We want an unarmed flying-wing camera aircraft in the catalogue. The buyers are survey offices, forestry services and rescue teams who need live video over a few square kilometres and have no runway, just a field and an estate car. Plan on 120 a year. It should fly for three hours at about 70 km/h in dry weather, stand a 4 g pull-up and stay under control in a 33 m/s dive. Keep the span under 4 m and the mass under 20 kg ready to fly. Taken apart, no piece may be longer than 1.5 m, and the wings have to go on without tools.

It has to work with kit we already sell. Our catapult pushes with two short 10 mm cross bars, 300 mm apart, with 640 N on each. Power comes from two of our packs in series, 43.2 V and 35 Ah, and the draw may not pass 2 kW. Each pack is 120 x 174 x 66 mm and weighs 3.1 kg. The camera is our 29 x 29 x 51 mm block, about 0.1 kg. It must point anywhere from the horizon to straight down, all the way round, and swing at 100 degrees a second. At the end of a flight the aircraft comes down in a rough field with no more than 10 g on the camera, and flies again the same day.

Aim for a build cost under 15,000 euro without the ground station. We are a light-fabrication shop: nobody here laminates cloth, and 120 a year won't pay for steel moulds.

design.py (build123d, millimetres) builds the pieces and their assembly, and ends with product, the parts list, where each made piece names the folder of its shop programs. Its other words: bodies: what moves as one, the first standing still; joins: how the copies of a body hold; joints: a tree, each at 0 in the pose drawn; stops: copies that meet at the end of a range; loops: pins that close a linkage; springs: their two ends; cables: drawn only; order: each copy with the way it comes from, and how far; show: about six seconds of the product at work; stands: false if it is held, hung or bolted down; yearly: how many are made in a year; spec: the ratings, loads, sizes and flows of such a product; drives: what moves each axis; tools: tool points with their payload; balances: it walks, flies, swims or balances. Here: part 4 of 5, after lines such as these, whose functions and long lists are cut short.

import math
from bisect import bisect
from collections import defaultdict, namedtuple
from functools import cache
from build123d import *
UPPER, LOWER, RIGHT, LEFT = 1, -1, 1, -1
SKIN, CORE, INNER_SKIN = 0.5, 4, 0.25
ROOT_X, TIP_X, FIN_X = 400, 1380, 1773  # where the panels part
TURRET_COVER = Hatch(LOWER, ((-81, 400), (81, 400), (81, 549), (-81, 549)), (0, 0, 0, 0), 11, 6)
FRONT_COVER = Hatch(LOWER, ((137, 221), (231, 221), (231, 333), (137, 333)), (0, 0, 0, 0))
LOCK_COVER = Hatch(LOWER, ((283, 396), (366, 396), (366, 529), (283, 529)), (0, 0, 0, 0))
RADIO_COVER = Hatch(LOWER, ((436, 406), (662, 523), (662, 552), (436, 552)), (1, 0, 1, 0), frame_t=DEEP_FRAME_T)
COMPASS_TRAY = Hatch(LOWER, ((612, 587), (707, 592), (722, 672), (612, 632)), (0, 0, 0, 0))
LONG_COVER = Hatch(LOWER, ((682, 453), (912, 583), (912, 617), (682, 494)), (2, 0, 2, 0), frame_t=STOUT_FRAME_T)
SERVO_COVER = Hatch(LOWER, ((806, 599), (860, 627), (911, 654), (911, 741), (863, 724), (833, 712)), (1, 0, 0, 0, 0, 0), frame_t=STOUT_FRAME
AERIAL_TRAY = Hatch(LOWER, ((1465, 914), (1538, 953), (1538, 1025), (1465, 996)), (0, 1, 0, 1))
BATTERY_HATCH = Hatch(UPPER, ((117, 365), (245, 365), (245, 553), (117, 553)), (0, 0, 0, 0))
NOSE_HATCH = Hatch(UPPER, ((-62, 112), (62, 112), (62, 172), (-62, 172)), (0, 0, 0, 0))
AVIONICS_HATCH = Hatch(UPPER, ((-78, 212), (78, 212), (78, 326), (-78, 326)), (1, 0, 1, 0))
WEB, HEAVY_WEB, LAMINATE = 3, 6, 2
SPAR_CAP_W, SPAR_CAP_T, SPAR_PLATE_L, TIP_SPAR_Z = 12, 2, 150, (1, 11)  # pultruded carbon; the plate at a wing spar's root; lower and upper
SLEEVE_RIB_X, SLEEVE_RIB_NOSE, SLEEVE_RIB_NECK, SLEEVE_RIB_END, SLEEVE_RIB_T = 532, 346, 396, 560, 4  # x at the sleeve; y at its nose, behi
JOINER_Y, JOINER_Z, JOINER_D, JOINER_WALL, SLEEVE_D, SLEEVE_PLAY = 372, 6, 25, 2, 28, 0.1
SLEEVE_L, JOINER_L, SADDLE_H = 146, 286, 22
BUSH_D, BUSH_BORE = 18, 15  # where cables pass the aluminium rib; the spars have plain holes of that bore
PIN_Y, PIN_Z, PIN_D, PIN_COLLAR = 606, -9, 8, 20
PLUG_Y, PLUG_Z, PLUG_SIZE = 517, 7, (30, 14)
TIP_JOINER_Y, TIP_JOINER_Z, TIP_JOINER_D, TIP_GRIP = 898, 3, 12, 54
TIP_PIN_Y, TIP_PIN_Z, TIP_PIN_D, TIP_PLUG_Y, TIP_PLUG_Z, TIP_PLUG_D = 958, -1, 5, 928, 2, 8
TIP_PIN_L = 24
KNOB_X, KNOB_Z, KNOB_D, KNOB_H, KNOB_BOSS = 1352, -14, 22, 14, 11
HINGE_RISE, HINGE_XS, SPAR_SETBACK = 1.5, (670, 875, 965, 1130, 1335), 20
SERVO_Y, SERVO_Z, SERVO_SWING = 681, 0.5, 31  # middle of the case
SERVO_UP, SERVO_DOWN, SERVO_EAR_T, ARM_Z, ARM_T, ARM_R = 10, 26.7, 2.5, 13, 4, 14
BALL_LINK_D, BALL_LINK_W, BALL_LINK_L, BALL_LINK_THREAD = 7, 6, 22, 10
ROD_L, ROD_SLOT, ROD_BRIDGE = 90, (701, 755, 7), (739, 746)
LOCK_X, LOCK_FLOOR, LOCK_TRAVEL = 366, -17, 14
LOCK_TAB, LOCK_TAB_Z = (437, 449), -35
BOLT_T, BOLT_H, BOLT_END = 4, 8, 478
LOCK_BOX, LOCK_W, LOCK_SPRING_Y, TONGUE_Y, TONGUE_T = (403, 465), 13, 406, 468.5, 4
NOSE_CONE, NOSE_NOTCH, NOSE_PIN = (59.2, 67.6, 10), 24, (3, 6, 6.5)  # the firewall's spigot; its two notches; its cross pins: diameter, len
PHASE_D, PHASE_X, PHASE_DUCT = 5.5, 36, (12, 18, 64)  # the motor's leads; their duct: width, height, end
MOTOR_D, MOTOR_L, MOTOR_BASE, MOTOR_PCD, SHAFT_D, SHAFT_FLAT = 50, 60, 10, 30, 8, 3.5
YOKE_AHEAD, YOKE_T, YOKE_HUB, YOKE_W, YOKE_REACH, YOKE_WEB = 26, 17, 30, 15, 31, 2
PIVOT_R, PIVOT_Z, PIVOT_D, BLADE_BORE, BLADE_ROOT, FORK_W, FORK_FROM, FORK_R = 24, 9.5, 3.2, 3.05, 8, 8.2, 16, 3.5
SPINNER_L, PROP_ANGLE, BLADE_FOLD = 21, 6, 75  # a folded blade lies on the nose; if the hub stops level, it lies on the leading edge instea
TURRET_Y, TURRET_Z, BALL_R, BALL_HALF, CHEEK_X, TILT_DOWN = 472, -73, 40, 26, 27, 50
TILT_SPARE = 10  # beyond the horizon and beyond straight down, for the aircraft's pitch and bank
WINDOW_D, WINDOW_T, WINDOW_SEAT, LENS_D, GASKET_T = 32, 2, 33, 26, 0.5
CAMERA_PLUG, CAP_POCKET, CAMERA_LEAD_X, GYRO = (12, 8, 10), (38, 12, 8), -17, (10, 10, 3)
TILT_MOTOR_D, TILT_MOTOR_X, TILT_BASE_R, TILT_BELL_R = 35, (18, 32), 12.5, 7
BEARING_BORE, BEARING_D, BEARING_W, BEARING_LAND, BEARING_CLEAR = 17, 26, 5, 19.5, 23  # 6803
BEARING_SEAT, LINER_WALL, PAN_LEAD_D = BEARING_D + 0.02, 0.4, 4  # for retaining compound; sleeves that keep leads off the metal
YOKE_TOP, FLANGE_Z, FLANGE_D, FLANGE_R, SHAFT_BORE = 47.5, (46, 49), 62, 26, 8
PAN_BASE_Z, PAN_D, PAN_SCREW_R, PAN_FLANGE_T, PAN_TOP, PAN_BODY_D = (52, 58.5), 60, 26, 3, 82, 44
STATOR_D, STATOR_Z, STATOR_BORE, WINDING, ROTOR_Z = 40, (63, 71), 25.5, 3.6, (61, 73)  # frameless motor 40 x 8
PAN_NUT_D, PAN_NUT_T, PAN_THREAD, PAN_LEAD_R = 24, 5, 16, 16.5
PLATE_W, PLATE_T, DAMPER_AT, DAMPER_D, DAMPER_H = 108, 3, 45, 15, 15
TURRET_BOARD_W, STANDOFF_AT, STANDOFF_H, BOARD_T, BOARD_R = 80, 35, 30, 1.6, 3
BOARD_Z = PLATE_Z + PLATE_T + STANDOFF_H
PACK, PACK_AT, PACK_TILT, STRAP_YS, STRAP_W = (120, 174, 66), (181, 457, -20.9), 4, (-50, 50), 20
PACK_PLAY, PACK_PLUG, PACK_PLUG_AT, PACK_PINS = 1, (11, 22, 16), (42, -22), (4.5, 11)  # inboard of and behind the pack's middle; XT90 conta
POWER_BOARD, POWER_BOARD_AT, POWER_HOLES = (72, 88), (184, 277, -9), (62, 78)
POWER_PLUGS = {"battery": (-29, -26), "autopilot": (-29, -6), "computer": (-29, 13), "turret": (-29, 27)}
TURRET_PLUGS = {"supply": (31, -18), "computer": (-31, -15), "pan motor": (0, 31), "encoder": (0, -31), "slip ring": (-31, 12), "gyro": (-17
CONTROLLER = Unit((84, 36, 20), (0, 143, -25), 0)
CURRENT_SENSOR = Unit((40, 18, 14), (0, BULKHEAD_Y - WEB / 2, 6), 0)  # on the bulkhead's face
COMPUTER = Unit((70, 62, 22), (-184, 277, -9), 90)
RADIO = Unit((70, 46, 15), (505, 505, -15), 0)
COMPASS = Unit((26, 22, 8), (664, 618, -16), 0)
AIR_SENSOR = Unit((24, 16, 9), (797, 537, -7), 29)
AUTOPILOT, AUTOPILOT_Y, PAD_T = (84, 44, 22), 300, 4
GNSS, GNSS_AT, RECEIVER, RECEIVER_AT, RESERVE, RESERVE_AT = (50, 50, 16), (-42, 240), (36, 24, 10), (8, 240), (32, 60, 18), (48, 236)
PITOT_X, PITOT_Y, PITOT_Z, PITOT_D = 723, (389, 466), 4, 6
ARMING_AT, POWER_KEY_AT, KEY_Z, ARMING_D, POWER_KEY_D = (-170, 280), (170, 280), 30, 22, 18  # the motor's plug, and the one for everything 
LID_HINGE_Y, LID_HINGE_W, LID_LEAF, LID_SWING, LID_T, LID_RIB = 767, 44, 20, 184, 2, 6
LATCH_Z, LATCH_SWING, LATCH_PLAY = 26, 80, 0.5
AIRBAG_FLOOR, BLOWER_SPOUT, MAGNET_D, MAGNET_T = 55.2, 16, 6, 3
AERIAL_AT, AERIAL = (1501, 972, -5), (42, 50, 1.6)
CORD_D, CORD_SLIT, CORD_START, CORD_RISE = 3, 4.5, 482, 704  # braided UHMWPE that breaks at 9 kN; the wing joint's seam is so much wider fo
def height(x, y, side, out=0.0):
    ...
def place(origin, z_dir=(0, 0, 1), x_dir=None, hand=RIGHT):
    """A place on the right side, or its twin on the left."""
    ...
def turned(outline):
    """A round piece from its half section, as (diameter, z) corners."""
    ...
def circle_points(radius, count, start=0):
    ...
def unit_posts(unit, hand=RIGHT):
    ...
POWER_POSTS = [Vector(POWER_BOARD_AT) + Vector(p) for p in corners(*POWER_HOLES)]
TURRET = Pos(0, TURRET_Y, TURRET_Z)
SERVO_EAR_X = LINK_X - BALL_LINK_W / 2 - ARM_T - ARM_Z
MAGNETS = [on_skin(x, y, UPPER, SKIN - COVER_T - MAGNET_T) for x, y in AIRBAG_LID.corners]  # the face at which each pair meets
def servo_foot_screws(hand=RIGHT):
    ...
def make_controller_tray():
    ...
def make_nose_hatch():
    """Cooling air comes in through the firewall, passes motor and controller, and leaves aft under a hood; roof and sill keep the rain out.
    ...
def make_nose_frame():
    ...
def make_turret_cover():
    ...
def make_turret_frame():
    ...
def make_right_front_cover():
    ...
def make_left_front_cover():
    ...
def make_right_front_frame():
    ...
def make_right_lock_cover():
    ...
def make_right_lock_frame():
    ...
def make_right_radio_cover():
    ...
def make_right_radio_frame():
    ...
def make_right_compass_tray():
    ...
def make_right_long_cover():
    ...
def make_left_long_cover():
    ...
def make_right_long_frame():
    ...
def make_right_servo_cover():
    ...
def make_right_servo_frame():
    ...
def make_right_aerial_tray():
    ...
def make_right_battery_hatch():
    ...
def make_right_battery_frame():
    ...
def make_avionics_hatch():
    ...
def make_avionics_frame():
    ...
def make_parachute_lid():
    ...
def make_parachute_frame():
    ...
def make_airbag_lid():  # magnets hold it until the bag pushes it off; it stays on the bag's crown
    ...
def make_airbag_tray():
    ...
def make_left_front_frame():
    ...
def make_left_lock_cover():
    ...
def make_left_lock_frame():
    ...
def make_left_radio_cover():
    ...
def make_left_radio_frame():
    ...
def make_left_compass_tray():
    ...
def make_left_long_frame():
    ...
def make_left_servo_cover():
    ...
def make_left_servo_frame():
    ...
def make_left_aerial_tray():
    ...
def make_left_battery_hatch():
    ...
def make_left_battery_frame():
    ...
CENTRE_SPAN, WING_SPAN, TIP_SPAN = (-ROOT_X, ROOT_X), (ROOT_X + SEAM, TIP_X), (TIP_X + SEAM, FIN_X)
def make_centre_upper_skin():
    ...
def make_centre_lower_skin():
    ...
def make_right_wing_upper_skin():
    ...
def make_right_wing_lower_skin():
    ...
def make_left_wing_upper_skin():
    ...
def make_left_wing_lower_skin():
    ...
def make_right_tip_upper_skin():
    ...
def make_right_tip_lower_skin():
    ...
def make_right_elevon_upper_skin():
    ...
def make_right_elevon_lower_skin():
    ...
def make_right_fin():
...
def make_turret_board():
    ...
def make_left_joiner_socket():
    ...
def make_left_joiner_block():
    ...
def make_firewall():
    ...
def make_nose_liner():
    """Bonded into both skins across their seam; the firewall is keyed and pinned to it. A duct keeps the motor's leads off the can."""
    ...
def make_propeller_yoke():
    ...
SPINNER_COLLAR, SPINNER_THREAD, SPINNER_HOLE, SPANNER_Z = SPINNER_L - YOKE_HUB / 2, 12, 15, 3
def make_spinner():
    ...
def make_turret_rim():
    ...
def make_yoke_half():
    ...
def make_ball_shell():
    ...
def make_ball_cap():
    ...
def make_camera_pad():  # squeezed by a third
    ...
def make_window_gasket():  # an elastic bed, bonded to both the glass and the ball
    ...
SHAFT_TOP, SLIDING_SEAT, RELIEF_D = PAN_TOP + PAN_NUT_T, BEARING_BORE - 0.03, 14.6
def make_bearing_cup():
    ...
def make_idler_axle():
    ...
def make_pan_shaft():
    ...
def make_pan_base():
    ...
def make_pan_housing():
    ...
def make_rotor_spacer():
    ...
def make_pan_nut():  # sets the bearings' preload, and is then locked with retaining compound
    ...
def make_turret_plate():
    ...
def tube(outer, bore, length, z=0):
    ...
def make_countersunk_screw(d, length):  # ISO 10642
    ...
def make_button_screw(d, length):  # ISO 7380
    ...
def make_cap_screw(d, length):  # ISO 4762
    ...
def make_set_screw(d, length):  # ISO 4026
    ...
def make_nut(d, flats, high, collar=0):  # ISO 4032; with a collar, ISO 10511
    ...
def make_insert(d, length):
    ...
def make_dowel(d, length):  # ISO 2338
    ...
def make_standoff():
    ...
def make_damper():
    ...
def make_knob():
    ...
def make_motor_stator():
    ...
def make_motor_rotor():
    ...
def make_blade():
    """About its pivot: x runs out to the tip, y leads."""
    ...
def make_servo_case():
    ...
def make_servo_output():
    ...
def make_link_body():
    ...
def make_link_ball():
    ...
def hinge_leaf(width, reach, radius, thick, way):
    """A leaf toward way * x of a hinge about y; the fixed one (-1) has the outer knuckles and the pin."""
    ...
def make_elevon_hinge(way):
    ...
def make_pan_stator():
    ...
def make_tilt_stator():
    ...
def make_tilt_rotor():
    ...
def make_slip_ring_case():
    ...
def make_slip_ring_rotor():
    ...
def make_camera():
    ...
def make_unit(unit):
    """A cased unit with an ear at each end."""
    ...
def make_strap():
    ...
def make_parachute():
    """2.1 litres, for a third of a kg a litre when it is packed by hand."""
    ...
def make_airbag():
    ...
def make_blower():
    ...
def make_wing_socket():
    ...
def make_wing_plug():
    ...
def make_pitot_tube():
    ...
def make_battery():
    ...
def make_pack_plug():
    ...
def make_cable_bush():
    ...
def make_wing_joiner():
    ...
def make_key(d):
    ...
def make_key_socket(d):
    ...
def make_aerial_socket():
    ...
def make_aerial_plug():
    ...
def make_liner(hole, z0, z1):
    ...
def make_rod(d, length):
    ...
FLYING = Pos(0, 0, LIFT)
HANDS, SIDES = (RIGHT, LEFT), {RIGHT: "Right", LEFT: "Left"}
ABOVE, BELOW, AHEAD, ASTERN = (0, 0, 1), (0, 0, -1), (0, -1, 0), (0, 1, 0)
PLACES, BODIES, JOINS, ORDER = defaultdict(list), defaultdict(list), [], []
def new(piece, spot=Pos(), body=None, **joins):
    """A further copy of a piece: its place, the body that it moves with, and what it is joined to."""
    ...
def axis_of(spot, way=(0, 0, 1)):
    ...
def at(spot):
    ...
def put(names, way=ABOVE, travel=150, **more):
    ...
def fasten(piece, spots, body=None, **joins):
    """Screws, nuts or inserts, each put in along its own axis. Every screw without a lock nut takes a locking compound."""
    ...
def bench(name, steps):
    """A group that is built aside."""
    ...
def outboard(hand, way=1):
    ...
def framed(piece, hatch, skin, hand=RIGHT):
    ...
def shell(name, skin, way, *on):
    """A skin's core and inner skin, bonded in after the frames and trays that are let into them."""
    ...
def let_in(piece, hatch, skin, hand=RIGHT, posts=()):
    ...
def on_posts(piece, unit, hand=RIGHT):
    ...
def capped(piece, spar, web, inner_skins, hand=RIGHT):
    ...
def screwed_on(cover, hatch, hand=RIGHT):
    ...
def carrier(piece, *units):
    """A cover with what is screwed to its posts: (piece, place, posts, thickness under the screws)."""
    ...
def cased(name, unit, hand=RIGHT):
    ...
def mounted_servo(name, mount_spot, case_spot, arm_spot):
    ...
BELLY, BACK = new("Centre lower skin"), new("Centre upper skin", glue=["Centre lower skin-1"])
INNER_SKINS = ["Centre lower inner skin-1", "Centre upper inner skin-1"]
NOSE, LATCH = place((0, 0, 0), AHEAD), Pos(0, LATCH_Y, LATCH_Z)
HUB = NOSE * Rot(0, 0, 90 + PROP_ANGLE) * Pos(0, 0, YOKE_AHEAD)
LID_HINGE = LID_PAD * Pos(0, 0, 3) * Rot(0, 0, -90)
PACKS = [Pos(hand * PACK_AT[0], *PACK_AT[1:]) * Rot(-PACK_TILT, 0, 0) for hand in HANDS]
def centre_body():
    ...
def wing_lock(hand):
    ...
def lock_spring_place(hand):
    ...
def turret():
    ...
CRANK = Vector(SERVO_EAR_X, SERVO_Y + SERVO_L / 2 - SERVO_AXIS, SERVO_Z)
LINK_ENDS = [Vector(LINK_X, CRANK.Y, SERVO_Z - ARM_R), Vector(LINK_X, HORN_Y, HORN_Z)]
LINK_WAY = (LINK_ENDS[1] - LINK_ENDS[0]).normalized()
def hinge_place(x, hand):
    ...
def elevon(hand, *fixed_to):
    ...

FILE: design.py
def servo_cover(hand):
    side, span = SIDES[hand].lower(), (1, 0, 0)
    servo = mounted_servo(f"{side} servo", place((SERVO_EAR_X, SERVO_Y, SERVO_Z), span, (0, hand, 0), hand), place(CRANK, span, ASTERN, hand), place(CRANK, span, BELOW, hand))
    ends = [place(end, LINK_WAY * way, span, hand) for end, way in zip(LINK_ENDS, (1, -1))]
    links = [[new("Link body", end, f"{side} pushrod"), new("Link ball", end, f"{side} {body}")] for end, body in zip(ends, ("servo", "elevon"))]
    rod = new("Pushrod", place((LINK_ENDS[0] + LINK_ENDS[1] + LINK_WAY * ROD_L) / 2, LINK_WAY, hand=hand), f"{side} pushrod")
    nuts = [put(new("Nut M3", end * Pos(0, 0, BALL_LINK_L) * Rot(0, 0, 90), f"{side} pushrod"), axis_of(end, BELOW), 30) for end in ends]
    pushrod = bench(f"{side} pushrod", [put(rod), *nuts, put(links[0], tuple(-LINK_WAY)), put(links[1], tuple(LINK_WAY))])
    cover = bench(f"{side} servo cover", [put(new(f"{SIDES[hand]} servo cover")), put(servo), *fasten("Servo foot screw", servo_foot_screws(hand)), put(pushrod, path=[[0, 25, 0], [0, 0, -60]]),
                                          *fasten("Arm screw", [place(LINK_ENDS[0] + Vector(BALL_LINK_W / 2, 0), span, hand=hand)], f"{side} servo")])
    return [*screwed_on(cover, SERVO_COVER, hand), *fasten("Horn screw", [place(LINK_ENDS[1] - Vector(BALL_LINK_W / 2, 0), (-1, 0, 0), hand=hand)], f"{side} elevon"),
            *fasten("Lock nut M3", [place(LINK_ENDS[1] + Vector(BALL_LINK_W / 2 + WEB, 0), span, hand=hand)], f"{side} elevon")]


def across(x, y, z, hand, way=1, x_dir=None):
    return place((x, y, z), (way, 0, 0), x_dir, hand)


def wing_tip(hand):
    side = SIDES[hand]
    lower = new(f"{side} tip lower skin")
    skins = [lower, new(f"{side} tip upper skin", glue=[lower])]
    core = new(f"{side} tip core", glue=skins)
    root, spar = new("Tip root rib", web_place(TIP_ROOT_RIB, hand), glue=skins), new("Tip spar", web_place(TIP_MAIN_SPAR, hand), glue=[core])
    block = new(f"{side} joiner block", glue=[*skins, root, spar])
    return bench(f"{side} tip", [
        put(lower), *let_in(f"{side} aerial tray", AERIAL_TRAY, lower, hand), put(new("Aerial", place(AERIAL_AT, hand=hand), glue=[f"{side} aerial tray-1"])),
        put(core), put(root), put(spar), put(block), put(new(f"{side} fin", glue=[*skins, spar]), travel=350),
        put(new("Tip joiner", across(TIP_X, TIP_JOINER_Y, TIP_JOINER_Z, hand, x_dir=ABOVE), glue=[block]), outboard(hand, -1)),
        put([new("Tip dowel", across(TIP_X - TIP_PIN_L / 2, TIP_PIN_Y, TIP_PIN_Z, hand), glue=[root]), new("Aerial plug", across(TIP_SPAN[0], TIP_PLUG_Y, TIP_PLUG_Z, hand), glue=[root])], outboard(hand, -1)),
        put(skins[1])])


def wing_frame(hand, skins, inner_skins):
    """Spars and ribs are tabbed together on the bench, and go into the lower skin as one."""
    side, inboard = SIDES[hand], outboard(hand, -1)

    def web(piece, line, *on):
        return new(piece, web_place(line, hand), glue=[*(skins if line.depths == FULL else inner_skins), *on])

    spar, rear = new("Wing spar", web_place(WING_MAIN_SPAR, hand)), web("Wing rear spar", WING_REAR_SPAR)
    plate = new("Spar plate", web_place(SPAR_PLATE, hand), glue=[spar])
    beam = web("Sleeve rib", SLEEVE_RIB, spar, plate)
    root, end = web("Root rib", ROOT_RIB, beam, rear), web("End rib", END_RIB, spar, rear)
    block = new("Root block", Pos(hand * (WING_SPAN[0] + HEAVY_WEB), JOINER_Y, JOINER_Z) * Rot(0, 90 - 90 * hand, 0), glue=[spar, root])
    sleeve = new("Sleeve", across(WING_SPAN[0], JOINER_Y, JOINER_Z, hand), glue=[root, beam, spar, plate, block])
    fittings = [put(root), put(new("Rear pin", across(WING_SPAN[0] + HEAVY_WEB, PIN_Y, PIN_Z, hand, -1), glue=[root]), outboard(hand)),
                put(new("Lock tongue", place((LOCK_X, TONGUE_Y + TONGUE_T / 2, LOCK_FLOOR + BOLT_H / 2), AHEAD, hand=hand), glue=[root]), outboard(hand)),
                put(new("Wing plug", across(WING_SPAN[0], PLUG_Y, PLUG_Z, hand), glue=[root]), inboard)]
    bush = web_place(SLEEVE_RIB, hand) * Pos(*SLEEVE_RIB_BUSH, SLEEVE_RIB_T)
    steps = [put(spar), put(plate, axis_of(web_place(SPAR_PLATE, hand), (0, 0, hand)), 30), *capped("Wing spar", spar, WING_MAIN_SPAR, inner_skins, hand),
             put(beam, axis_of(web_place(SLEEVE_RIB, hand), (-1, 0, 0)), 220), put(new("Cable bush", bush, glue=[beam]), axis_of(bush), 10),
             put([web(f"{name} nose rib", line, spar) for name, line in (("Inner", INNER_NOSE_RIB), ("Mid", MID_NOSE_RIB), ("Outer", OUTER_NOSE_RIB))], AHEAD),
             put([web(f"{name} rib", line, spar, rear) for name, line in (("Inner", INNER_RIB), ("Mid", MID_RIB), ("Outer", OUTER_RIB))], ASTERN), put(rear, ASTERN),
             put(new(f"{side} joiner socket", glue=[*inner_skins, end, spar]), ASTERN, 30), put(block, inboard), put(bench(f"{side} root rib", fittings), inboard), put(end, outboard(hand)),
             put(sleeve, inboard, 200), put(new("Wing joiner", across(ROOT_X - SLEEVE_L + 4, JOINER_Y, JOINER_Z, hand), glue=[sleeve]), inboard, 200)]
    return bench(f"{side} wing frame", steps), rear, end


def wing(hand):
    side = SIDES[hand]
    lower = new(f"{side} wing lower skin")
    skins = [lower, new(f"{side} wing upper skin", glue=[lower])]
    covers = (("radio", RADIO_COVER, "Radio", RADIO), ("long", LONG_COVER, "Airspeed sensor", AIR_SENSOR))
    inner_skins = [f"{side} wing {name} inner skin-1" for name in ("lower", "upper")]
    frame, rear, end = wing_frame(hand, skins, inner_skins)
    tail = new(f"{side} tail core", glue=[*skins, rear])
    steps = [put(lower), *[framed(f"{side} {name} frame", hatch, lower, hand) for name, hatch, *_ in (*covers, ("servo", SERVO_COVER))],
             *let_in(f"{side} compass tray", COMPASS_TRAY, lower, hand, unit_posts(COMPASS, hand)), *shell(f"{side} wing lower", lower, ABOVE, rear), *on_posts("Compass", COMPASS, hand),
             put(elevon(hand, lower, rear, tail)), put(frame), put(tail),
             put(new("Aerial socket", across(TIP_X, TIP_PLUG_Y, TIP_PLUG_Z, hand, -1), glue=[end]), outboard(hand))]
    if hand == RIGHT:
        holder = new("Pitot holder", glue=skins)
        steps += [put(holder), put(new("Pitot tube", place((PITOT_X, PITOT_Y[1], PITOT_Z), AHEAD), glue=[holder]), AHEAD)]
    steps += [put(bench(f"{side} upper shell", [put(skins[1]), *shell(f"{side} wing upper", skins[1], BELOW, rear, f"{side} wing lower core-1")]))]
    for name, hatch, piece, unit in covers:
        steps += screwed_on(carrier(f"{side} {name} cover", *([cased(piece, unit, hand)] if hand == RIGHT or unit is RADIO else [])), hatch, hand)
    return bench(f"{side} wing", [*steps, *servo_cover(hand), put(wing_tip(hand), outboard(hand)), *fasten("Tip knob", [place((KNOB_X, TIP_JOINER_Y, KNOB_Z), BELOW, hand=hand)])])


# ---------------------------------------------------------------- Final assembly
BLADES = [HUB * Rot(0, 0, turn) * Pos(PIVOT_R, 0, PIVOT_Z) for turn in (0, 180)]


def propeller():
    yoke = new("Propeller yoke", HUB, "propeller")
    steps = [put(yoke)]
    for k, spot in enumerate(BLADES, 1):
        steps += [put(new("Blade", spot, f"blade {k}"), axis_of(spot, (1, 0, 0))), *fasten("Blade bolt", [spot * place((0, YOKE_W / 2, 0), ASTERN)], "propeller"), *fasten("Lock nut M3", [spot * place((0, -YOKE_W / 2, 0), AHEAD)], "propeller")]
    return [put(bench("propeller", steps), AHEAD), *fasten("Set screw", [HUB * place((0, SHAFT_FLAT + 10, YOKE_T / 2), ASTERN)], "propeller"), *fasten("Spinner", [HUB * Pos(0, 0, YOKE_T)], "propeller")]


def parachute():
    lid = new("Parachute lid", body="lid")
    hinge = [new("Lid hinge base", LID_HINGE, glue=["Parachute frame-1"]), new("Lid hinge leaf", LID_HINGE, "lid", glue=[lid])]
    return [put(new("Parachute", rests=INNER_SKINS[:1]), travel=200),
            put(bench("lid", [put(lid), put(hinge)]), aside={"Servo output-1": [0, -5.5, 0]})]  # the latch's arm is turned off its hook, not pushed


def airbag():
    bag = new("Airbag", glue=["Airbag tray-1"])
    lid = new("Airbag lid", glue=[bag])
    magnets = [put(new("Magnet", spot, glue=[lid], magnet=[f"Magnet-{k}"]), axis_of(spot, BELOW), 30) for k, spot in enumerate(MAGNETS, 1)]
    return [put(bag), put(bench("airbag lid", [put(lid), *magnets]))]


def aircraft():
    steps = centre_body()
    steps += screwed_on(new("Nose hatch"), NOSE_HATCH)
    steps += screwed_on(carrier("Right front cover", ("Power board", Pos(POWER_BOARD_AT), POWER_POSTS, BOARD_T)), FRONT_COVER)
    steps += screwed_on(carrier("Left front cover", cased("Video computer", COMPUTER)), FRONT_COVER, LEFT)
    steps += [*screwed_on(turret(), TURRET_COVER), *screwed_on(new("Avionics hatch"), AVIONICS_HATCH), *parachute(), *airbag()]
    for k, (hand, pack) in enumerate(zip(HANDS, PACKS), 1):
        steps += [*screwed_on(wing_lock(hand), LOCK_COVER, hand), put(wing(hand), outboard(hand), 200, aside={f"Lock bolt-{k}": [0, -LOCK_TRAVEL, 0]})]
        battery = new("Battery", pack, tie=[f"Battery strap-{n}" for n in (2 * k - 1, 2 * k)])
        steps += [put(battery, axis_of(pack)),
                  put(new("Pack plug", pack * Pos(-hand * PACK_PLUG_AT[0], PACK_PLUG_AT[1], PACK[2]), press=[battery]), axis_of(pack)),  # its sprung contacts hold it
                  *screwed_on(new(f"{SIDES[hand]} battery hatch"), BATTERY_HATCH, hand)]
    keys = [put(new(f"{name} plug", Pos(*spot, KEY_Z), press=[f"{name} socket-1"])) for name, spot in (("Power", POWER_KEY_AT), ("Arming", ARMING_AT))]  # their sprung contacts hold them
    return [*steps, *propeller(), *keys]


ORDER.extend(aircraft())


def copies(name, piece):
    return [spot * piece for spot in PLACES[name]]


if __name__ == "__main__":
    assembly = Compound(children=[
        FLYING * make_centre_upper_skin(),  # Centre upper skin-1
        FLYING * make_centre_lower_skin(),  # Centre lower skin-1
        FLYING * make_right_wing_upper_skin(),  # Right wing upper skin-1
        FLYING * make_right_wing_lower_skin(),  # Right wing lower skin-1
        FLYING * make_right_tip_upper_skin(),  # Right tip upper skin-1
        FLYING * make_right_tip_lower_skin(),  # Right tip lower skin-1
        FLYING * make_right_elevon_upper_skin(),  # Right elevon upper skin-1
        FLYING * make_right_elevon_lower_skin(),  # Right elevon lower skin-1
        FLYING * make_left_wing_upper_skin(),  # Left wing upper skin-1
        FLYING * make_left_wing_lower_skin(),  # Left wing lower skin-1
        FLYING * make_left_tip_upper_skin(),  # Left tip upper skin-1
        FLYING * make_left_tip_lower_skin(),  # Left tip lower skin-1
        FLYING * make_left_elevon_upper_skin(),  # Left elevon upper skin-1
        FLYING * make_left_elevon_lower_skin(),  # Left elevon lower skin-1
        FLYING * make_centre_upper_core(),  # Centre upper core-1
        FLYING * make_centre_lower_core(),  # Centre lower core-1
        FLYING * make_right_wing_upper_core(),  # Right wing upper core-1
        FLYING * make_right_wing_lower_core(),  # Right wing lower core-1
        FLYING * make_left_wing_upper_core(),  # Left wing upper core-1
        FLYING * make_left_wing_lower_core(),  # Left wing lower core-1
        FLYING * make_centre_upper_inner_skin(),  # Centre upper inner skin-1
        FLYING * make_centre_lower_inner_skin(),  # Centre lower inner skin-1
        FLYING * make_right_wing_upper_inner_skin(),  # Right wing upper inner skin-1
        FLYING * make_right_wing_lower_inner_skin(),  # Right wing lower inner skin-1
        FLYING * make_left_wing_upper_inner_skin(),  # Left wing upper inner skin-1
        FLYING * make_left_wing_lower_inner_skin(),  # Left wing lower inner skin-1
        FLYING * make_right_tail_core(),  # Right tail core-1
        FLYING * make_right_elevon_core(),  # Right elevon core-1
        FLYING * make_right_tip_core(),  # Right tip core-1
        FLYING * make_left_tail_core(),  # Left tail core-1
        FLYING * make_left_elevon_core(),  # Left elevon core-1
        FLYING * make_left_tip_core(),  # Left tip core-1
        FLYING * make_controller_tray(),  # Controller tray-1
        FLYING * make_nose_hatch(),  # Nose hatch-1
        FLYING * make_turret_cover(),  # Turret cover-1
        FLYING * make_avionics_hatch(),  # Avionics hatch-1
        FLYING * make_parachute_lid(),  # Parachute lid-1
        FLYING * make_parachute_frame(),  # Parachute frame-1
        FLYING * make_right_fin(),  # Right fin-1
        FLYING * make_right_front_cover(),  # Right front cover-1
        FLYING * make_right_lock_cover(),  # Right lock cover-1
        FLYING * make_right_radio_cover(),  # Right radio cover-1
        FLYING * make_right_compass_tray(),  # Right compass tray-1
        FLYING * make_right_long_cover(),  # Right long cover-1
        FLYING * make_right_servo_cover(),  # Right servo cover-1
        FLYING * make_right_aerial_tray(),  # Right aerial tray-1
        FLYING * make_right_battery_hatch(),  # Right battery hatch-1
        FLYING * make_left_fin(),  # Left fin-1
        FLYING * make_left_front_cover(),  # Left front cover-1
        FLYING * make_left_lock_cover(),  # Left lock cover-1
        FLYING * make_left_radio_cover(),  # Left radio cover-1
        FLYING * make_left_compass_tray(),  # Left compass tray-1
        FLYING * make_left_long_cover(),  # Left long cover-1
        FLYING * make_left_servo_cover(),  # Left servo cover-1
        FLYING * make_left_aerial_tray(),  # Left aerial tray-1
        FLYING * make_left_battery_hatch(),  # Left battery hatch-1
        FLYING * make_nose_frame(),  # Nose frame-1
        FLYING * make_turret_frame(),  # Turret frame-1
        FLYING * make_avionics_frame(),  # Avionics frame-1
        FLYING * make_arming_well(),  # Arming well-1
        FLYING * make_power_well(),  # Power well-1
        FLYING * make_nose_liner(),  # Nose liner-1
        FLYING * make_airbag_lid(),  # Airbag lid-1
        FLYING * make_airbag_tray(),  # Airbag tray-1
        *copies("Root block", make_root_block()),  # Root block
        FLYING * make_parachute_bin(),  # Parachute bin-1
        FLYING * make_pitot_holder(),  # Pitot holder-1
        *copies("Servo mount", make_servo_mount()),  # Servo mount
        *copies("Lock housing", make_lock_housing()),  # Lock housing
        *copies("Battery stop", make_battery_stop()),  # Battery stop
        *copies("Sleeve saddle", make_sleeve_saddle()),  # Sleeve saddle
        FLYING * make_right_front_frame(),  # Right front frame-1
        FLYING * make_right_lock_frame(),  # Right lock frame-1
        FLYING * make_right_radio_frame(),  # Right radio frame-1
        FLYING * make_right_long_frame(),  # Right long frame-1
        FLYING * make_right_servo_frame(),  # Right servo frame-1
        FLYING * make_right_battery_frame(),  # Right battery frame-1
        FLYING * make_right_joiner_block(),  # Right joiner block-1
        FLYING * make_left_front_frame(),  # Left front frame-1
        FLYING * make_left_lock_frame(),  # Left lock frame-1
        FLYING * make_left_radio_frame(),  # Left radio frame-1
        FLYING * make_left_long_frame(),  # Left long frame-1
        FLYING * make_left_servo_frame(),  # Left servo frame-1
        FLYING * make_left_battery_frame(),  # Left battery frame-1
        FLYING * make_left_joiner_block(),  # Left joiner block-1
        PLACES["Turret rim"][0] * make_turret_rim(),  # Turret rim-1
        *copies("Yoke half", make_yoke_half()),  # Yoke half
        PLACES["Ball shell"][0] * make_ball_shell(),  # Ball shell-1
        PLACES["Ball cap"][0] * make_ball_cap(),  # Ball cap-1
        FLYING * make_right_joiner_socket(),  # Right joiner socket-1
        FLYING * make_left_joiner_socket(),  # Left joiner socket-1
        PLACES["Rear spar"][0] * make_rear_spar(),  # Rear spar-1
        PLACES["Bulkhead"][0] * make_bulkhead(),  # Bulkhead-1
        *copies("Nose keel", make_nose_keel()),  # Nose keel
        *copies("Front keel", make_front_keel()),  # Front keel
        *copies("Mid keel", make_mid_keel()),  # Mid keel
        *copies("Rear keel", make_rear_keel()),  # Rear keel
        *copies("Bay rib", make_bay_rib()),  # Bay rib
        *copies("Body rib", make_body_rib()),  # Body rib
        *copies("Root rib", make_root_rib()),  # Root rib
        *copies("Wing rear spar", make_wing_rear_spar()),  # Wing rear spar

        *copies("Sleeve rib", make_sleeve_rib()),  # Sleeve rib
        *copies("Inner nose rib", make_inner_nose_rib()),  # Inner nose rib
        *copies("Mid nose rib", make_mid_nose_rib()),  # Mid nose rib
        *copies("Outer nose rib", make_outer_nose_rib()),  # Outer nose rib
        *copies("Inner rib", make_inner_rib()),  # Inner rib
        *copies("Mid rib", make_mid_rib()),  # Mid rib
        *copies("Outer rib", make_outer_rib()),  # Outer rib
        *copies("End rib", make_end_rib()),  # End rib
        *copies("Tip root rib", make_tip_root_rib()),  # Tip root rib
        *copies("Elevon root rib", make_elevon_root_rib()),  # Elevon root rib
        *copies("Elevon end rib", make_elevon_end_rib()),  # Elevon end rib
        *copies("Horn", make_horn()),  # Horn
        PLACES["Avionics tray"][0] * make_avionics_tray(),  # Avionics tray-1
        PLACES["Main spar"][0] * make_main_spar(),  # Main spar-1
        *copies("Wing spar", make_wing_spar()),  # Wing spar
        *copies("Main spar upper cap", spar_cap(MAIN_SPAR, UPPER)),  # Main spar upper cap
        *copies("Main spar lower cap", spar_cap(MAIN_SPAR, LOWER)),  # Main spar lower cap
        *copies("Wing spar upper cap", spar_cap(WING_MAIN_SPAR, UPPER)),  # Wing spar upper cap
        *copies("Wing spar lower cap", spar_cap(WING_MAIN_SPAR, LOWER)),  # Wing spar lower cap
        *copies("Spar plate", make_spar_plate()),  # Spar plate
        *copies("Tip spar", make_tip_spar()),  # Tip spar
        *copies("Tip joiner", make_tip_joiner()),  # Tip joiner
        *copies("Lock tongue", make_lock_tongue()),  # Lock tongue
        *copies("Bridle lug", make_bridle_lug()),  # Bridle lug
        *copies("Bollard", make_bollard()),  # Bollard
        *copies("Launch hook", make_launch_hook()),  # Launch hook
        PLACES["Firewall"][0] * make_firewall(),  # Firewall-1
        PLACES["Spinner"][0] * make_spinner(),  # Spinner-1
        PLACES["Propeller yoke"][0] * make_propeller_yoke(),  # Propeller yoke-1
        *copies("Lock bolt", make_lock_bolt()),  # Lock bolt
        *copies("Battery tray", make_battery_tray()),  # Battery tray
        *copies("Pin bush", make_pin_bush()),  # Pin bush
        PLACES["Bearing cup"][0] * make_bearing_cup(),  # Bearing cup-1
        PLACES["Idler axle"][0] * make_idler_axle(),  # Idler axle-1
        PLACES["Pan shaft"][0] * make_pan_shaft(),  # Pan shaft-1
        PLACES["Pan base"][0] * make_pan_base(),  # Pan base-1
        PLACES["Pan housing"][0] * make_pan_housing(),  # Pan housing-1
        PLACES["Rotor spacer"][0] * make_rotor_spacer(),  # Rotor spacer-1
        PLACES["Pan nut"][0] * make_pan_nut(),  # Pan nut-1
        PLACES["Turret plate"][0] * make_turret_plate(),  # Turret plate-1
        *copies("Rear pin", make_rear_pin()),  # Rear pin
        *copies("Lock spring", make_lock_spring()),  # Lock spring
        PLACES["Autopilot pad"][0] * make_autopilot_pad(),  # Autopilot pad-1
        PLACES["Camera pad"][0] * make_camera_pad(),  # Camera pad-1
        PLACES["Window gasket"][0] * make_window_gasket(),  # Window gasket-1
        PLACES["Power board"][0] * make_power_board(),  # Power board-1
        PLACES["Turret board"][0] * make_turret_board(),  # Turret board-1
        *copies("Cover screw", make_countersunk_screw(3, 8)),  # Cover screw
        *copies("Turret cover screw", make_countersunk_screw(6, 12)),  # Turret cover screw
        *copies("Servo foot screw", make_countersunk_screw(3, 10)),  # Servo foot screw
        *copies("Short countersunk screw", make_countersunk_screw(3, 8)),  # Short countersunk screw
        *copies("Unit screw", make_button_screw(3, 6)),  # Unit screw
        *copies("Latch screw", make_button_screw(3, 12)),  # Latch screw
        *copies("Arm screw", make_button_screw(3, 10)),  # Arm screw
        *copies("Horn screw", make_button_screw(3, 14)),  # Horn screw
        *copies("Motor screw", make_button_screw(4, 10)),  # Motor screw
        *copies("Keel bolt", make_button_screw(4, 16)),  # Keel bolt
        *copies("Bollard bolt", make_countersunk_screw(4, 16)),  # Bollard bolt
        *copies("Washer M4", tube(9, 4.3, 0.8)),  # Washer M4
        *copies("Slip ring screw", make_cap_screw(2.5, 8)),  # Slip ring screw
        *copies("Cap screw M3x6", make_cap_screw(3, 6)),  # Cap screw M3x6
        *copies("Cap screw M3x8", make_cap_screw(3, 8)),  # Cap screw M3x8
        *copies("Cap screw M3x10", make_cap_screw(3, 10)),  # Cap screw M3x10
        PLACES["Set screw"][0] * make_set_screw(4, 10),  # Set screw-1
        *copies("Pushrod", make_rod(3, ROD_L)),  # Pushrod
        *copies("Insert M3", make_insert(3, 4)),  # Insert M3
        *copies("Insert M4", make_insert(4, 6)),  # Insert M4
        *copies("Insert M6", make_insert(6, 8)),  # Insert M6
        *copies("Nut M3", make_nut(3, 5.5, 2.4)),  # Nut M3
        *copies("Lock nut M2.5", make_nut(2.5, 5, 2, 0.75)),  # Lock nut M2.5
        *copies("Lock nut M3", make_nut(3, 5.5, 2.4, 1.6)),  # Lock nut M3
        *copies("Lock nut M4", make_nut(4, 7, 3.2, 1.8)),  # Lock nut M4
        *copies("Blade bolt", make_cap_screw(3, 20)),  # Blade bolt
        *copies("Tip dowel", make_dowel(TIP_PIN_D, TIP_PIN_L)),  # Tip dowel
        *copies("Nose pin", make_dowel(*NOSE_PIN[:2])),  # Nose pin
        *copies("Magnet", turned([(0, 0), (MAGNET_D, 0), (MAGNET_D, MAGNET_T), (0, MAGNET_T)])),  # Magnet
        *copies("Bearing inner ring", tube(19.9, BEARING_BORE, BEARING_W)),  # Bearing inner ring
        *copies("Bearing outer ring", tube(BEARING_D, 20.4, BEARING_W)),  # Bearing outer ring
        PLACES["Motor stator"][0] * make_motor_stator(),  # Motor stator-1
        PLACES["Motor rotor"][0] * make_motor_rotor(),  # Motor rotor-1
        *copies("Blade", make_blade()),  # Blade
        *copies("Servo case", make_servo_case()),  # Servo case
        *copies("Servo output", make_servo_output()),  # Servo output
        *copies("Link body", make_link_body()),  # Link body
        *copies("Link ball", make_link_ball()),  # Link ball
        *copies("Hinge fixed leaf", make_elevon_hinge(-1)),  # Hinge fixed leaf
        *copies("Hinge moving leaf", make_elevon_hinge(1)),  # Hinge moving leaf
        PLACES["Lid hinge base"][0] * hinge_leaf(LID_HINGE_W, LID_LEAF, 3, 1.5, -1),  # Lid hinge base-1
        PLACES["Lid hinge leaf"][0] * hinge_leaf(LID_HINGE_W, LID_LEAF, 3, 1.5, 1),  # Lid hinge leaf-1
        PLACES["Pan motor stator"][0] * make_pan_stator(),  # Pan motor stator-1
        PLACES["Pan motor rotor"][0] * tube(STATOR_BORE - 0.8, BEARING_BORE + 0.02, ROTOR_Z[1] - ROTOR_Z[0]),  # Pan motor rotor-1
        PLACES["Tilt motor stator"][0] * make_tilt_stator(),  # Tilt motor stator-1
        PLACES["Tilt motor rotor"][0] * make_tilt_rotor(),  # Tilt motor rotor-1
        PLACES["Slip ring case"][0] * make_slip_ring_case(),  # Slip ring case-1
        PLACES["Slip ring rotor"][0] * make_slip_ring_rotor(),  # Slip ring rotor-1
        PLACES["Encoder magnet"][0] * tube(25, BEARING_BORE, 2.5),  # Encoder magnet-1
        PLACES["Encoder reader"][0] * slab(12, 7, 7.5, 1),  # Encoder reader-1
        PLACES["Camera"][0] * make_camera(),  # Camera-1
        PLACES["Camera plug"][0] * slab(*CAMERA_PLUG, 1),  # Camera plug-1
        PLACES["Gyro"][0] * slab(*GYRO, 1),  # Gyro-1
        PLACES["Shaft liner"][0] * make_liner(SHAFT_BORE, FLANGE_Z[0], PAN_TOP - 2),  # Shaft liner-1
        PLACES["Axle liner"][0] * make_liner(SHAFT_BORE, TILT_MOTOR_X[1] - 11.5, TILT_MOTOR_X[1]),  # Axle liner-1
        PLACES["Housing liner"][0] * make_liner(PAN_LEAD_D, PAN_TOP - 6.5, PAN_TOP + 0.5),  # Housing liner-1
        PLACES["Window"][0] * turned([(0, 0), (WINDOW_D, 0), (WINDOW_D, WINDOW_T), (0, WINDOW_T)]),  # Window-1
        *copies("Standoff", make_standoff()),  # Standoff
        *copies("Rubber mount", make_damper()),  # Rubber mount
        *copies("Cable bush", make_cable_bush()),  # Cable bush
        *copies("Tip knob", make_knob()),  # Tip knob
        *copies("Sleeve", tube(SLEEVE_D, JOINER_D + SLEEVE_PLAY, SLEEVE_L)),  # Sleeve
        *copies("Wing joiner", make_wing_joiner()),  # Wing joiner
        *copies("Wing socket", make_wing_socket()),  # Wing socket
        *copies("Wing plug", make_wing_plug()),  # Wing plug
        *copies("Aerial socket", make_aerial_socket()),  # Aerial socket
        *copies("Aerial plug", make_aerial_plug()),  # Aerial plug
        *copies("Aerial", slab(*AERIAL, 2)),  # Aerial
        *copies("Battery", make_battery()),  # Battery
        *copies("Pack plug", make_pack_plug()),  # Pack plug
        PLACES["Reserve battery"][0] * slab(*RESERVE, 3),  # Reserve battery-1
        *copies("Battery strap", make_strap()),  # Battery strap
        PLACES["Arming socket"][0] * make_key_socket(ARMING_D),  # Arming socket-1
        PLACES["Arming plug"][0] * make_key(ARMING_D),  # Arming plug-1
        PLACES["Power socket"][0] * make_key_socket(POWER_KEY_D),  # Power socket-1
        PLACES["Power plug"][0] * make_key(POWER_KEY_D),  # Power plug-1
        PLACES["Motor controller"][0] * make_unit(CONTROLLER),  # Motor controller-1
        PLACES["Current sensor"][0] * make_unit(CURRENT_SENSOR),  # Current sensor-1
        PLACES["Video computer"][0] * make_unit(COMPUTER),  # Video computer-1
        *copies("Radio", make_unit(RADIO)),  # Radio
        *copies("Compass", make_unit(COMPASS)),  # Compass
        PLACES["Airspeed sensor"][0] * make_unit(AIR_SENSOR),  # Airspeed sensor-1
        PLACES["Pitot tube"][0] * make_pitot_tube(),  # Pitot tube-1
        PLACES["Autopilot"][0] * slab(*AUTOPILOT, 3),  # Autopilot-1
        PLACES["Satellite receiver"][0] * slab(*GNSS, 6),  # Satellite receiver-1
        PLACES["Control receiver"][0] * slab(*RECEIVER, 2),  # Control receiver-1
        FLYING * make_parachute(),  # Parachute-1
        FLYING * make_airbag(),  # Airbag-1
        PLACES["Blower"][0] * make_blower(),  # Blower-1
    ])


# ================================================================ The product
PAINT, BLACK, ANODISED = "#b4aec8 paint", "black plastic", "black anodised"


def made(material, finish, *names):
    return {name: {"folder": name.lower().replace(" ", "_"), "material": material, "finish": finish} for name in names}


def both(*names):
    return [f"{side} {name}" for side in SIDES.values() for name in names]


def bought(sold_as, material, finish, grams, *threads):
    return {"bought": sold_as, "material": material, "finish": finish, "grams": grams, **({"threads": list(threads)} if threads else {})}


def thread(d, z0, z1, male=False, x=0, y=0, pitch=None):
    return {"male": male, "d": d, "pitch": pitch or {3: 0.5, 4: 0.7, 5: 0.8, 6: 1}[d], "from": [x, y, z0], "to": [x, y, z1]}


MOTOR = "brushless outrunner motor 50 x 60, 220 KV, 50 V 2 kW"
SERVO = "digital servo standard 60 g, metal gears, 7.4 V, 2 N m"
PAN_MOTOR, TILT_MOTOR = "frameless motor 40 x 8, 12 V, 0.1 N m", "gimbal motor 35 x 14 with encoder, 12 V, 0.06 N m"
SLIP_RING, HINGE, LID_HINGE_UNIT, BALL_LINK = "capsule slip ring 12.5, 18 ways of 2 A", "pinned nylon hinge 16 x 38", "sprung hinge 44 x 40, opens to 190 deg", "ball link M3"
PIECES = {
    **made("PC", PAINT, "Centre upper skin", "Centre lower skin", *both("wing upper skin", "wing lower skin", "tip upper skin", "tip lower skin", "elevon upper skin", "elevon lower skin")),
    **made("PC", "grey plastic", "Centre upper inner skin", "Centre lower inner skin", *both("wing upper inner skin", "wing lower inner skin")),
    **made("foam", "#b4aec8 foam", "Centre upper core", "Centre lower core", *both("wing upper core", "wing lower core", "tail core", "elevon core", "tip core")),  # rigid polyurethane
    **made("PA12", PAINT, "Nose hatch", "Turret cover", "Avionics hatch", "Airbag lid", "Parachute lid", "Parachute frame", *both("fin", "front cover", "lock cover", "radio cover", "long cover", "servo cover", "battery hatch")),
    **made("PA12", "#b4aec8 plastic", "Controller tray", "Nose frame", "Turret frame", "Avionics frame", "Arming well", "Power well", "Nose liner", "Airbag tray", "Root block", "Parachute bin", "Pitot holder", "Servo mount", "Lock housing", "Battery stop", "Sleeve saddle",
           *both("front frame", "lock frame", "radio frame", "compass tray", "long frame", "servo frame", "aerial tray", "battery frame", "joiner block")),
    **made("PA12", BLACK, "Turret rim", "Yoke half", "Ball shell", "Ball cap", *both("joiner socket")),
    **made("plywood", "birch", "Main spar", "Wing spar", "Rear spar", "Bulkhead", "Nose keel", "Front keel", "Mid keel", "Rear keel", "Bay rib", "Body rib", "Root rib", "Wing rear spar", "Inner nose rib", "Mid nose rib", "Outer nose rib", "Inner rib", "Mid rib", "Outer rib",
           "End rib", "Tip root rib", "Elevon root rib", "Elevon end rib"),
    **made("phenolic laminate", BLACK, "Horn", "Avionics tray"),
    **made("aluminium 7075-T6", ANODISED, "Spar plate", "Sleeve rib", "Tip joiner", "Lock tongue", "Launch hook", "Bridle lug"),
    **made("aluminium 6061-T6", ANODISED, "Firewall", "Spinner", "Propeller yoke", "Lock bolt", "Battery tray"),
    **made("aluminium 6061-T6", "aluminium", "Pin bush", "Bearing cup", "Idler axle", "Pan shaft", "Pan base", "Pan housing", "Rotor spacer", "Pan nut", "Turret plate"),
    **made("stainless steel 303", "stainless steel", "Rear pin", "Bollard"),
    **made("stainless steel 304", "stainless steel", "Lock spring"),
    **made("foam", "dark grey foam", "Autopilot pad", "Camera pad"),
    **made("rubber EPDM", "black rubber", "Window gasket"),
    **made("FR4", "green", "Power board", "Turret board"),
    **{name: {"bought": size, "finish": "blackened steel"} for name, size in {
        "Cover screw": "ISO10642 M3x8", "Turret cover screw": "ISO10642 M6x12", "Servo foot screw": "ISO10642 M3x10", "Short countersunk screw": "ISO10642 M3x8", "Unit screw": "ISO7380 M3x6", "Latch screw": "ISO7380 M3x12",
        "Arm screw": "ISO7380 M3x10", "Horn screw": "ISO7380 M3x14", "Motor screw": "ISO7380 M4x10", "Keel bolt": "ISO7380 M4x16", "Bollard bolt": "ISO10642 M4x16", "Slip ring screw": "ISO4762 M2.5x8", "Cap screw M3x6": "ISO4762 M3x6",
        "Cap screw M3x8": "ISO4762 M3x8", "Cap screw M3x10": "ISO4762 M3x10", "Set screw": "ISO4026 M4x10", "Pushrod": f"ROD M3x{ROD_L}"}.items()},
    **{name: {"bought": size} for name, size in {
        "Insert M3": "INSERT M3x4", "Insert M4": "INSERT M4x6", "Insert M6": "INSERT M6x8", "Nut M3": "ISO4032 M3", "Lock nut M2.5": "ISO10511 M2.5", "Lock nut M3": "ISO10511 M3", "Lock nut M4": "ISO10511 M4",
        "Blade bolt": "ISO4762 M3x20", "Tip dowel": "ISO2338 5x24", "Nose pin": "ISO2338 3x6", "Washer M4": "ISO7089 M4", "Magnet": "MAGNET 6x3",
        "Bearing inner ring": "BEARING 6803", "Bearing outer ring": "BEARING 6803"}.items()},
    "Motor stator": bought(MOTOR, "aluminium", ANODISED, 240, *[thread(4, 0, -8, x=x, y=y) for x, y in circle_points(MOTOR_PCD / 2, 4, 45)]),
    "Motor rotor": bought(MOTOR, "steel", "blackened steel", 180, thread(6, YOKE_AHEAD + YOKE_T - 1, YOKE_AHEAD + YOKE_T + 10, True)),
    "Blade": bought("folding propeller blade 15 x 10, root 8", "carbon fibre", "dark grey plastic", 18),
    "Servo case": bought(SERVO, "PA6-GF30", BLACK, 56),
    "Servo output": bought(SERVO, "aluminium", ANODISED, 4, thread(3, ARM_Z + ARM_T, ARM_Z, x=ARM_R)),
    "Link body": bought(BALL_LINK, "PA6", BLACK, 0.6, thread(3, BALL_LINK_L, BALL_LINK_L - BALL_LINK_THREAD)),
    "Link ball": bought(BALL_LINK, "brass", "brass", 1),
    "Hinge fixed leaf": bought(HINGE, "PA6", "#b4aec8 plastic", 0.5),
    "Hinge moving leaf": bought(HINGE, "PA6", "#b4aec8 plastic", 0.4),
    "Lid hinge base": bought(LID_HINGE_UNIT, "aluminium", PAINT, 7),
    "Lid hinge leaf": bought(LID_HINGE_UNIT, "aluminium", PAINT, 4),
    "Pan motor stator": bought(PAN_MOTOR, "steel", "copper", 61),
    "Pan motor rotor": bought(PAN_MOTOR, "steel", "steel", 22),
    "Tilt motor stator": bought(TILT_MOTOR, "aluminium", ANODISED, 26, *[thread(3, TILT_MOTOR_X[1], CHEEK_X, x=x, y=y) for x, y in circle_points(TILT_BASE_R, 3)]),
    "Tilt motor rotor": bought(TILT_MOTOR, "steel", "blackened steel", 22, *[thread(3, TILT_MOTOR_X[0], TILT_MOTOR_X[0] + 6.5, x=x, y=y) for x, y in circle_points(TILT_BELL_R, 3)]),
    "Slip ring case": bought(SLIP_RING, "PC", BLACK, 7),
    "Slip ring rotor": bought(SLIP_RING, "PC", BLACK, 3),
    "Encoder magnet": bought("magnetic encoder ring 25 x 17 x 2.5", "ferrite", "dark grey", 3),
    "Encoder reader": bought("off-axis magnetic encoder head, 3.3 V, SPI", "PC", BLACK, 2),
    "Camera": bought("block camera 29 x 29 x 51 with lens, 12 V 3 W", "aluminium", "black paint", 85),
    "Camera plug": bought("keyed right-angle camera plug, 10 ways", "PBT", BLACK, 1.5),
    "Gyro": bought("six-axis inertial module 10 x 10, 3.3 V, CAN", "FR4", "green", 1),
    "Shaft liner": bought("nylon sleeve 8 x 7.2 x 34", "PA6", "white plastic", 0.7),
    "Axle liner": bought("nylon sleeve 8 x 7.2 x 11.5", "PA6", "white plastic", 0.2),
    "Housing liner": bought("nylon sleeve 4 x 3.2 x 7", "PA6", "white plastic", 0.1),
    "Window": bought("optical window 32 x 2", "glass", "clear", 4),
    "Standoff": bought("brass standoff M3 x 30, male-female", "brass", "brass", 6.5, thread(3, 0, -6, True), thread(3, STANDOFF_H, STANDOFF_H - 7)),
    "Rubber mount": bought("rubber buffer 15 x 15, two studs M4 x 10, 40 Shore", "rubber", "black rubber", 7, thread(4, 0, -10, True), thread(4, DAMPER_H, DAMPER_H + 10, True)),
    "Cable bush": bought(f"nylon cable bush {BUSH_D} x {BUSH_BORE}", "PA6", BLACK, 0.6),
    "Tip knob": bought("tapered knob 22 with stud M5 x 22 and locking patch", "PA6", BLACK, 7, thread(5, 0, -22, True)),
    "Sleeve": bought(f"carbon tube {SLEEVE_D} x {JOINER_D + SLEEVE_PLAY} x {SLEEVE_L}", "carbon fibre", BLACK, 27),
    "Wing joiner": bought(f"carbon tube {JOINER_D} x {JOINER_D - 2 * JOINER_WALL} x {JOINER_L}", "carbon fibre", BLACK, 64),
    **{f"Main spar {side} cap": bought(f"pultruded carbon strip {SPAR_CAP_W} x {SPAR_CAP_T} x 795", "carbon fibre", BLACK, 30) for side in ("upper", "lower")},
    **{f"Wing spar {side} cap": bought(f"pultruded carbon strip {SPAR_CAP_W} x {SPAR_CAP_T} x 1086", "carbon fibre", BLACK, 40) for side in ("upper", "lower")},
    "Tip spar": bought("pultruded carbon strip 10 x 3 x 433", "carbon fibre", BLACK, 20),
    "Wing socket": bought("blind-mate socket, 16 ways of 5 A", "PBT", BLACK, 7),
    "Wing plug": bought("blind-mate plug, 16 ways of 5 A", "PBT", BLACK, 9),
    "Aerial socket": bought("blind-mate coaxial socket 8 x 12", "brass", "brass", 3),
    "Aerial plug": bought("blind-mate coaxial plug 8 x 12", "brass", "brass", 3),
    "Aerial": bought(f"flat dipole aerial {AERIAL[0]} x {AERIAL[1]}, 2.4 GHz", "FR4", "green", 8),
    "Battery": bought("lithium-ion pack 6S 21.6 V 35 Ah, with protection, fuse 80 A, thermistor and handle", "cells", "blue plastic", 3100),
    "Pack plug": bought("keyed plug XT90, 90 A", "PA6", "yellow plastic", 9),
    "Reserve battery": bought("reserve supply 7.4 V 1 Ah, lithium, with protection, thermistor, charger, switch-over and a regulated output of 5 V 2 A", "cells", BLACK, 55),
    "Battery strap": {**bought("hook-and-loop strap 20 x 450", "fabric", "black fabric", 9), "flexible": True},
    "Arming socket": bought("arming socket 60 V 100 A, anti-spark", "PA6", BLACK, 22),
    "Arming plug": bought("arming plug 60 V 100 A with pull ring", "PA6", BLACK, 12),
    "Power socket": bought("key socket, two circuits, 60 V 10 A, anti-spark", "PA6", BLACK, 10),
    "Power plug": bought("key plug, two circuits, 60 V 10 A, with pull ring", "PA6", BLACK, 6),
    "Motor controller": bought("brushless motor controller 60 V 80 A, potted, with brake and opto-isolated input", "aluminium", ANODISED, 110),
    "Current sensor": bought("current and voltage sensor 60 V 100 A, potted, CAN, with fused tap of 5 A", "PC", BLACK, 25),
    "Video computer": bought("video computer with encoder and network switch, 12 V 8 W", "aluminium", ANODISED, 120),
    "Radio": bought("data radio 2.4 GHz, 12 V 6 W", "aluminium", ANODISED, 65),
    "Compass": bought("magnetometer, 5 V, CAN", "PC", BLACK, 7),
    "Airspeed sensor": bought("differential pressure sensor, 5 V, CAN", "PC", BLACK, 6),
    "Pitot tube": bought("pitot-static tube 6 x 77", "stainless steel", "blackened steel", 9),
    "Autopilot": bought("autopilot with two inertial sensors and barometer, 5 V 3 W", "PC", BLACK, 75),
    "Satellite receiver": bought("satellite receiver with patch aerial, 5 V, CAN", "PC", BLACK, 45),
    "Control receiver": bought("radio control receiver, 5 V", "PC", BLACK, 12),
    "Parachute": bought("parachute 9 m2 in its bag, with sprung pilot chute", "fabric", "orange fabric", 700),
    "Airbag": bought("landing airbag 500 x 280 with burst vents, folded", "fabric", "orange fabric", 140),
    "Blower": bought("airbag blower 7.4 V 18 W, 200 l/min, with driver and non-return flap", "PA6", BLACK, 55),
}
PIECES["Spinner"]["threads"] = [thread(6, 0, SPINNER_THREAD)]
PIECES["Pan shaft"]["threads"] = [thread(PAN_THREAD, PAN_TOP, SHAFT_TOP, True, pitch=1)]
PIECES["Pan nut"]["threads"] = [thread(PAN_THREAD, 0, PAN_NUT_T, pitch=1)]


def hinge(name, on, spot, way=ABOVE, swing=None, **more):
    return {"name": name, "type": "hinge", "on": on, "moves": name, "at": at(spot), "axis": axis_of(spot, way), **({"range": list(swing)} if swing else {}), **more}


def drive(joint, fixed, moving, rated, peak, speed):
    return {"joint": joint, "by": [fixed, moving], "rated": rated, "peak": peak, "speed": speed}


JOINTS = [
    hinge("propeller", "airframe", HUB),
    *[hinge(f"blade {k}", "propeller", spot, ASTERN, (0, BLADE_FOLD), holds_by="load") for k, spot in enumerate(BLADES, 1)],
    hinge("pan", "airframe", TURRET),
    hinge("tilt", "pan", TURRET, (1, 0, 0), (-TILT_DOWN - TILT_SPARE, 90 - TILT_DOWN + TILT_SPARE)),
    hinge("latch", "airframe", LATCH, BELOW, (0, LATCH_SWING)),
    hinge("lid", "airframe", LID_HINGE, (0, -1, 0), (0, LID_SWING), after={"latch": LATCH_SWING}, holds_by=["Parachute lid-1", "Servo output-1"]),
]
LOOPS, SPRINGS, STOPS = [], [], [{"joint": "lid", "at": LID_SWING, "between": ["Parachute lid-1", BACK]}]
STOPS += [{"joint": f"blade {k}", "at": BLADE_FOLD, "between": [f"Blade-{k}", "Firewall-1"]} for k in (1, 2)]
for k, hand in enumerate(HANDS, 1):
    side = SIDES[hand].lower()
    crank_pin, horn_pin = (place(end, hand=hand) for end in LINK_ENDS)
    JOINTS += [
        hinge(f"{side} servo", "airframe", place(CRANK, hand=hand) * Rot(0, 0, 90 - 90 * hand), (1, 0, 0), (-SERVO_SWING, SERVO_SWING)),
        {"name": f"{side} pushrod", "type": "ball", "on": f"{side} servo", "moves": f"{side} pushrod", "at": at(crank_pin), "axis": list(LINK_WAY)},
        hinge(f"{side} elevon", "airframe", hinge_place(HINGE_XS[0], hand), (0, -1, 0)),
        {"name": f"{side} lock", "type": "slide", "on": "airframe", "moves": f"{side} lock", "at": at(lock_spring_place(hand)), "axis": list(AHEAD), "range": [0, LOCK_TRAVEL]},
    ]
    LOOPS += [{"between": [f"{side} pushrod", f"{side} elevon"], "type": "ball", "at": at(horn_pin), "axis": [1, 0, 0]}]
    SPRINGS += [{"copy": f"Lock spring-{k}", "from": ["airframe", at(lock_spring_place(hand))], "to": [f"{side} lock", at(lock_spring_place(hand) * Pos(0, 0, LOCK_TAB[0] - LOCK_SPRING_Y))]}]
    STOPS += [{"joint": f"{side} lock", "at": end, "between": [f"Lock bolt-{k}", f"{SIDES[hand]} lock cover-1"]} for end in (0, LOCK_TRAVEL)]


def cable(d, colour, *route, on="airframe", end_on=None, last=1, bend=3.6, base=Pos(), hand=RIGHT):
    """Straight runs from corner to corner, with bends of that many diameters' radius; the last points may lie on another body."""
    spots = [(FLYING * base * place(corner, hand=hand)).position for corner in route]
    ways = [(b - a).normalized() for a, b in zip(spots, spots[1:])]
    points = [(spots[0], ways[0])]
    for spot, come, go in zip(spots[1:], ways, ways[1:]):
        reach = max(bend * d * math.tan(math.radians(come.get_angle(go)) / 2), d)
        points += [(spot - come * reach, come), (spot + go * reach, go)]
    points.append((spots[-1], ways[-1]))
    bodies = [on] * (len(points) - last) + [end_on or on] * last
    return {"d": d, "finish": f"{colour} rubber", "through": [[body, [round(v, 2) for v in spot], [round(v, 4) for v in way]] for body, (spot, way) in zip(bodies, points)]}


def rising(origin, plug, rise):
    """The first two corners of a lead that is plugged into a board."""
    foot = Vector(origin) + Vector(*plug, BOARD_T)
    return foot, foot + Vector(0, 0, rise)


def power_plug(name, rise):
    return rising(POWER_BOARD_AT, POWER_PLUGS[name], rise)


def turret_plug(name, rise):
    return rising((0, TURRET_Y, TURRET_Z + BOARD_Z), TURRET_PLUGS[name], rise)


def in_turret(y, z, x=0):
    return (x, TURRET_Y + y, TURRET_Z + z)


def in_ball(x, y, z):
    return (Rot(90 + TILT_DOWN, 0, 0) * Pos(x, y, z)).position


def past_sleeve_rib(aft, up):
    """Two corners, between which a lead runs through the sleeve rib's bush."""
    bush = web_place(SLEEVE_RIB) * Pos(*SLEEVE_RIB_BUSH, SLEEVE_RIB_T / 2)
    return sorted(((bush * Pos(aft, up, way * 12)).position for way in (-1, 1)), key=lambda spot: spot.X)


def taped(side, *spots):
    return [(x, y, height(x, y, side, SKIN + CORD_D / 2 + 0.2)) for x, y in spots]


# Supply rails:
#   43.2 V, 65 A peak, in 6 mm2: two packs in series, each with its fuse, and a protection that reads its thermistor. Plus runs through the current
#     sensor and then the arming plug to the motor controller (60 V, 80 A), whose three phases, also of 6 mm2, feed the propeller's motor
#   43.2 V, 3 A: the sensor's fused tap, ahead of the arming plug, through the power plug to the power board; so all is checked with the motor dead
#   12 V, 4 A, from the power board: turret board and camera; video computer, and by way of its network lead and the wing looms the two radios
#   7.4 V, 5 A, from the power board: the three servos and the airbag's blower, through the autopilot's carrier, which also gives their pulses
#   5 V, 2 A, from the power board: autopilot, both receivers, both compasses, airspeed sensor and current sensor, which reports volts and amperes by CAN
#   7.4 V, 1 Ah: the reserve. If the packs fail it takes over servos, latch and blower, and by its regulated output the 5 V rail with the autopilot;
#     its cells' lead runs through the power plug's second circuit
# Stop: pulling the arming plug cuts the propeller's motor; pulling the power plug cuts every other drive, and the reserve too
# Turret board: one driver of 2.5 A for the pan motor and one for the tilt motor; it reads the pan encoder, and through the slip ring the tilt
#   motor's own encoder and the gyro in the ball; with the camera's supply and video, these take 16 of the ring's 18 ways
# A lead that ends on a cover's unit has a plug there, and a loop of slack by which the cover is lowered
CABLES = [
    cable(5.5, "black", (133.5, 437, 55), (96, 437, 55), (78, 437, 49), (-78, 437, 49), (-96, 437, 55), (-133.5, 437, 55)),  # link between the packs
    cable(5.5, "red", (139, 431.4, 54), (139, 325, 54), (138, 230, 30), (112, 181, 6), (20, 181, 6)),
    cable(5.5, "red", (-20, 181, 6), (-108, 181, 6), (-146, 225, 32), (-165.6, 269.9, 34)),
    cable(5.5, "red", (-172, 269.2, 34), (-180, 225, 28), (-128, 158, 2), (-85, 137, -13), (-42, 137, -13)),
    cable(5.5, "black", (-139, 431.4, 54), (-139, 320, 54), (-132, 236, 14), (-114, 170, -10), (-85, 146, -13), (-42, 146, -13)),
    *[cable(PHASE_D, "black", (24.6, 3.2, z), (PHASE_X, 13.5, z), (PHASE_X, 78, z), (30 + 1.2 * z, 106, -14), (30 + 1.2 * z, 125.5, -14)) for z in (-5.6, 0, 5.6)],  # phases
    cable(2.5, "black", (-42, 154, -13), (-62, 154, -13), (-62, 181, -16), (-10, 181, -18), (-10, 181, -3)),  # the tap's minus
    cable(3.5, "grey", (10, 181, -3), (10, 181, -18), (84, 178, -18), (128, 194, -4), (160, 244, 30), (167.5, 271.4, 33)),  # tap
    cable(3.5, "red", (*POWER_KEY_AT, KEY_Z), (*POWER_KEY_AT, 16), *power_plug("battery", 20)[::-1]),
    cable(3, "grey", (0, 181, 15), (0, 181, 40), (0, 278, 40)),  # the sensor's readings, to the autopilot
    *[cable(1.4, "red", (64, 262, 33 + z), (135, 262, 33 + z), (162, 275.9, 34 + z)) for z in (-0.8, 0.8)],  # the reserve's loop, out to the power plug and back
    cable(3, "grey", (42, 316, 41), (74, 316, 41), (74, 316, 4), (74, 368, 4), (52, 402, 34), (22, 402, 34)),  # blower
    cable(5, "grey", *power_plug("autopilot", 24), (122, 292, 41), (42, 292, 41)),
    cable(3.5, "grey", *power_plug("computer", 20), (125, 300, 10), (-120, 300, 10), (-137, 292, 4), (-153.5, 292, 4)),
    cable(3.5, "grey", *power_plug("turret", 16), (102, 312, -2), (74, 330, 0), (74, 375, 0), (55, 425, 40), *turret_plug("supply", 18)[::-1]),
    cable(4, "blue", *turret_plug("computer", 19), (-55, 425, 40), (-62, 392, -3.5), (-74, 367, -3.5), (-74, 332, -3.5), (-102, 308, -4), (-130, 277, 4), (-153.5, 277, 4)),
    cable(4, "blue", (-153.5, 262, 4), (-135, 262, 4), (-120, 292, 41), (-42, 292, 41)),  # network
    cable(3, "grey", (42, 283, 41), (80, 283, 41), (80, 176, 38), (72, 143, -12), (42, 143, -12)),  # throttle
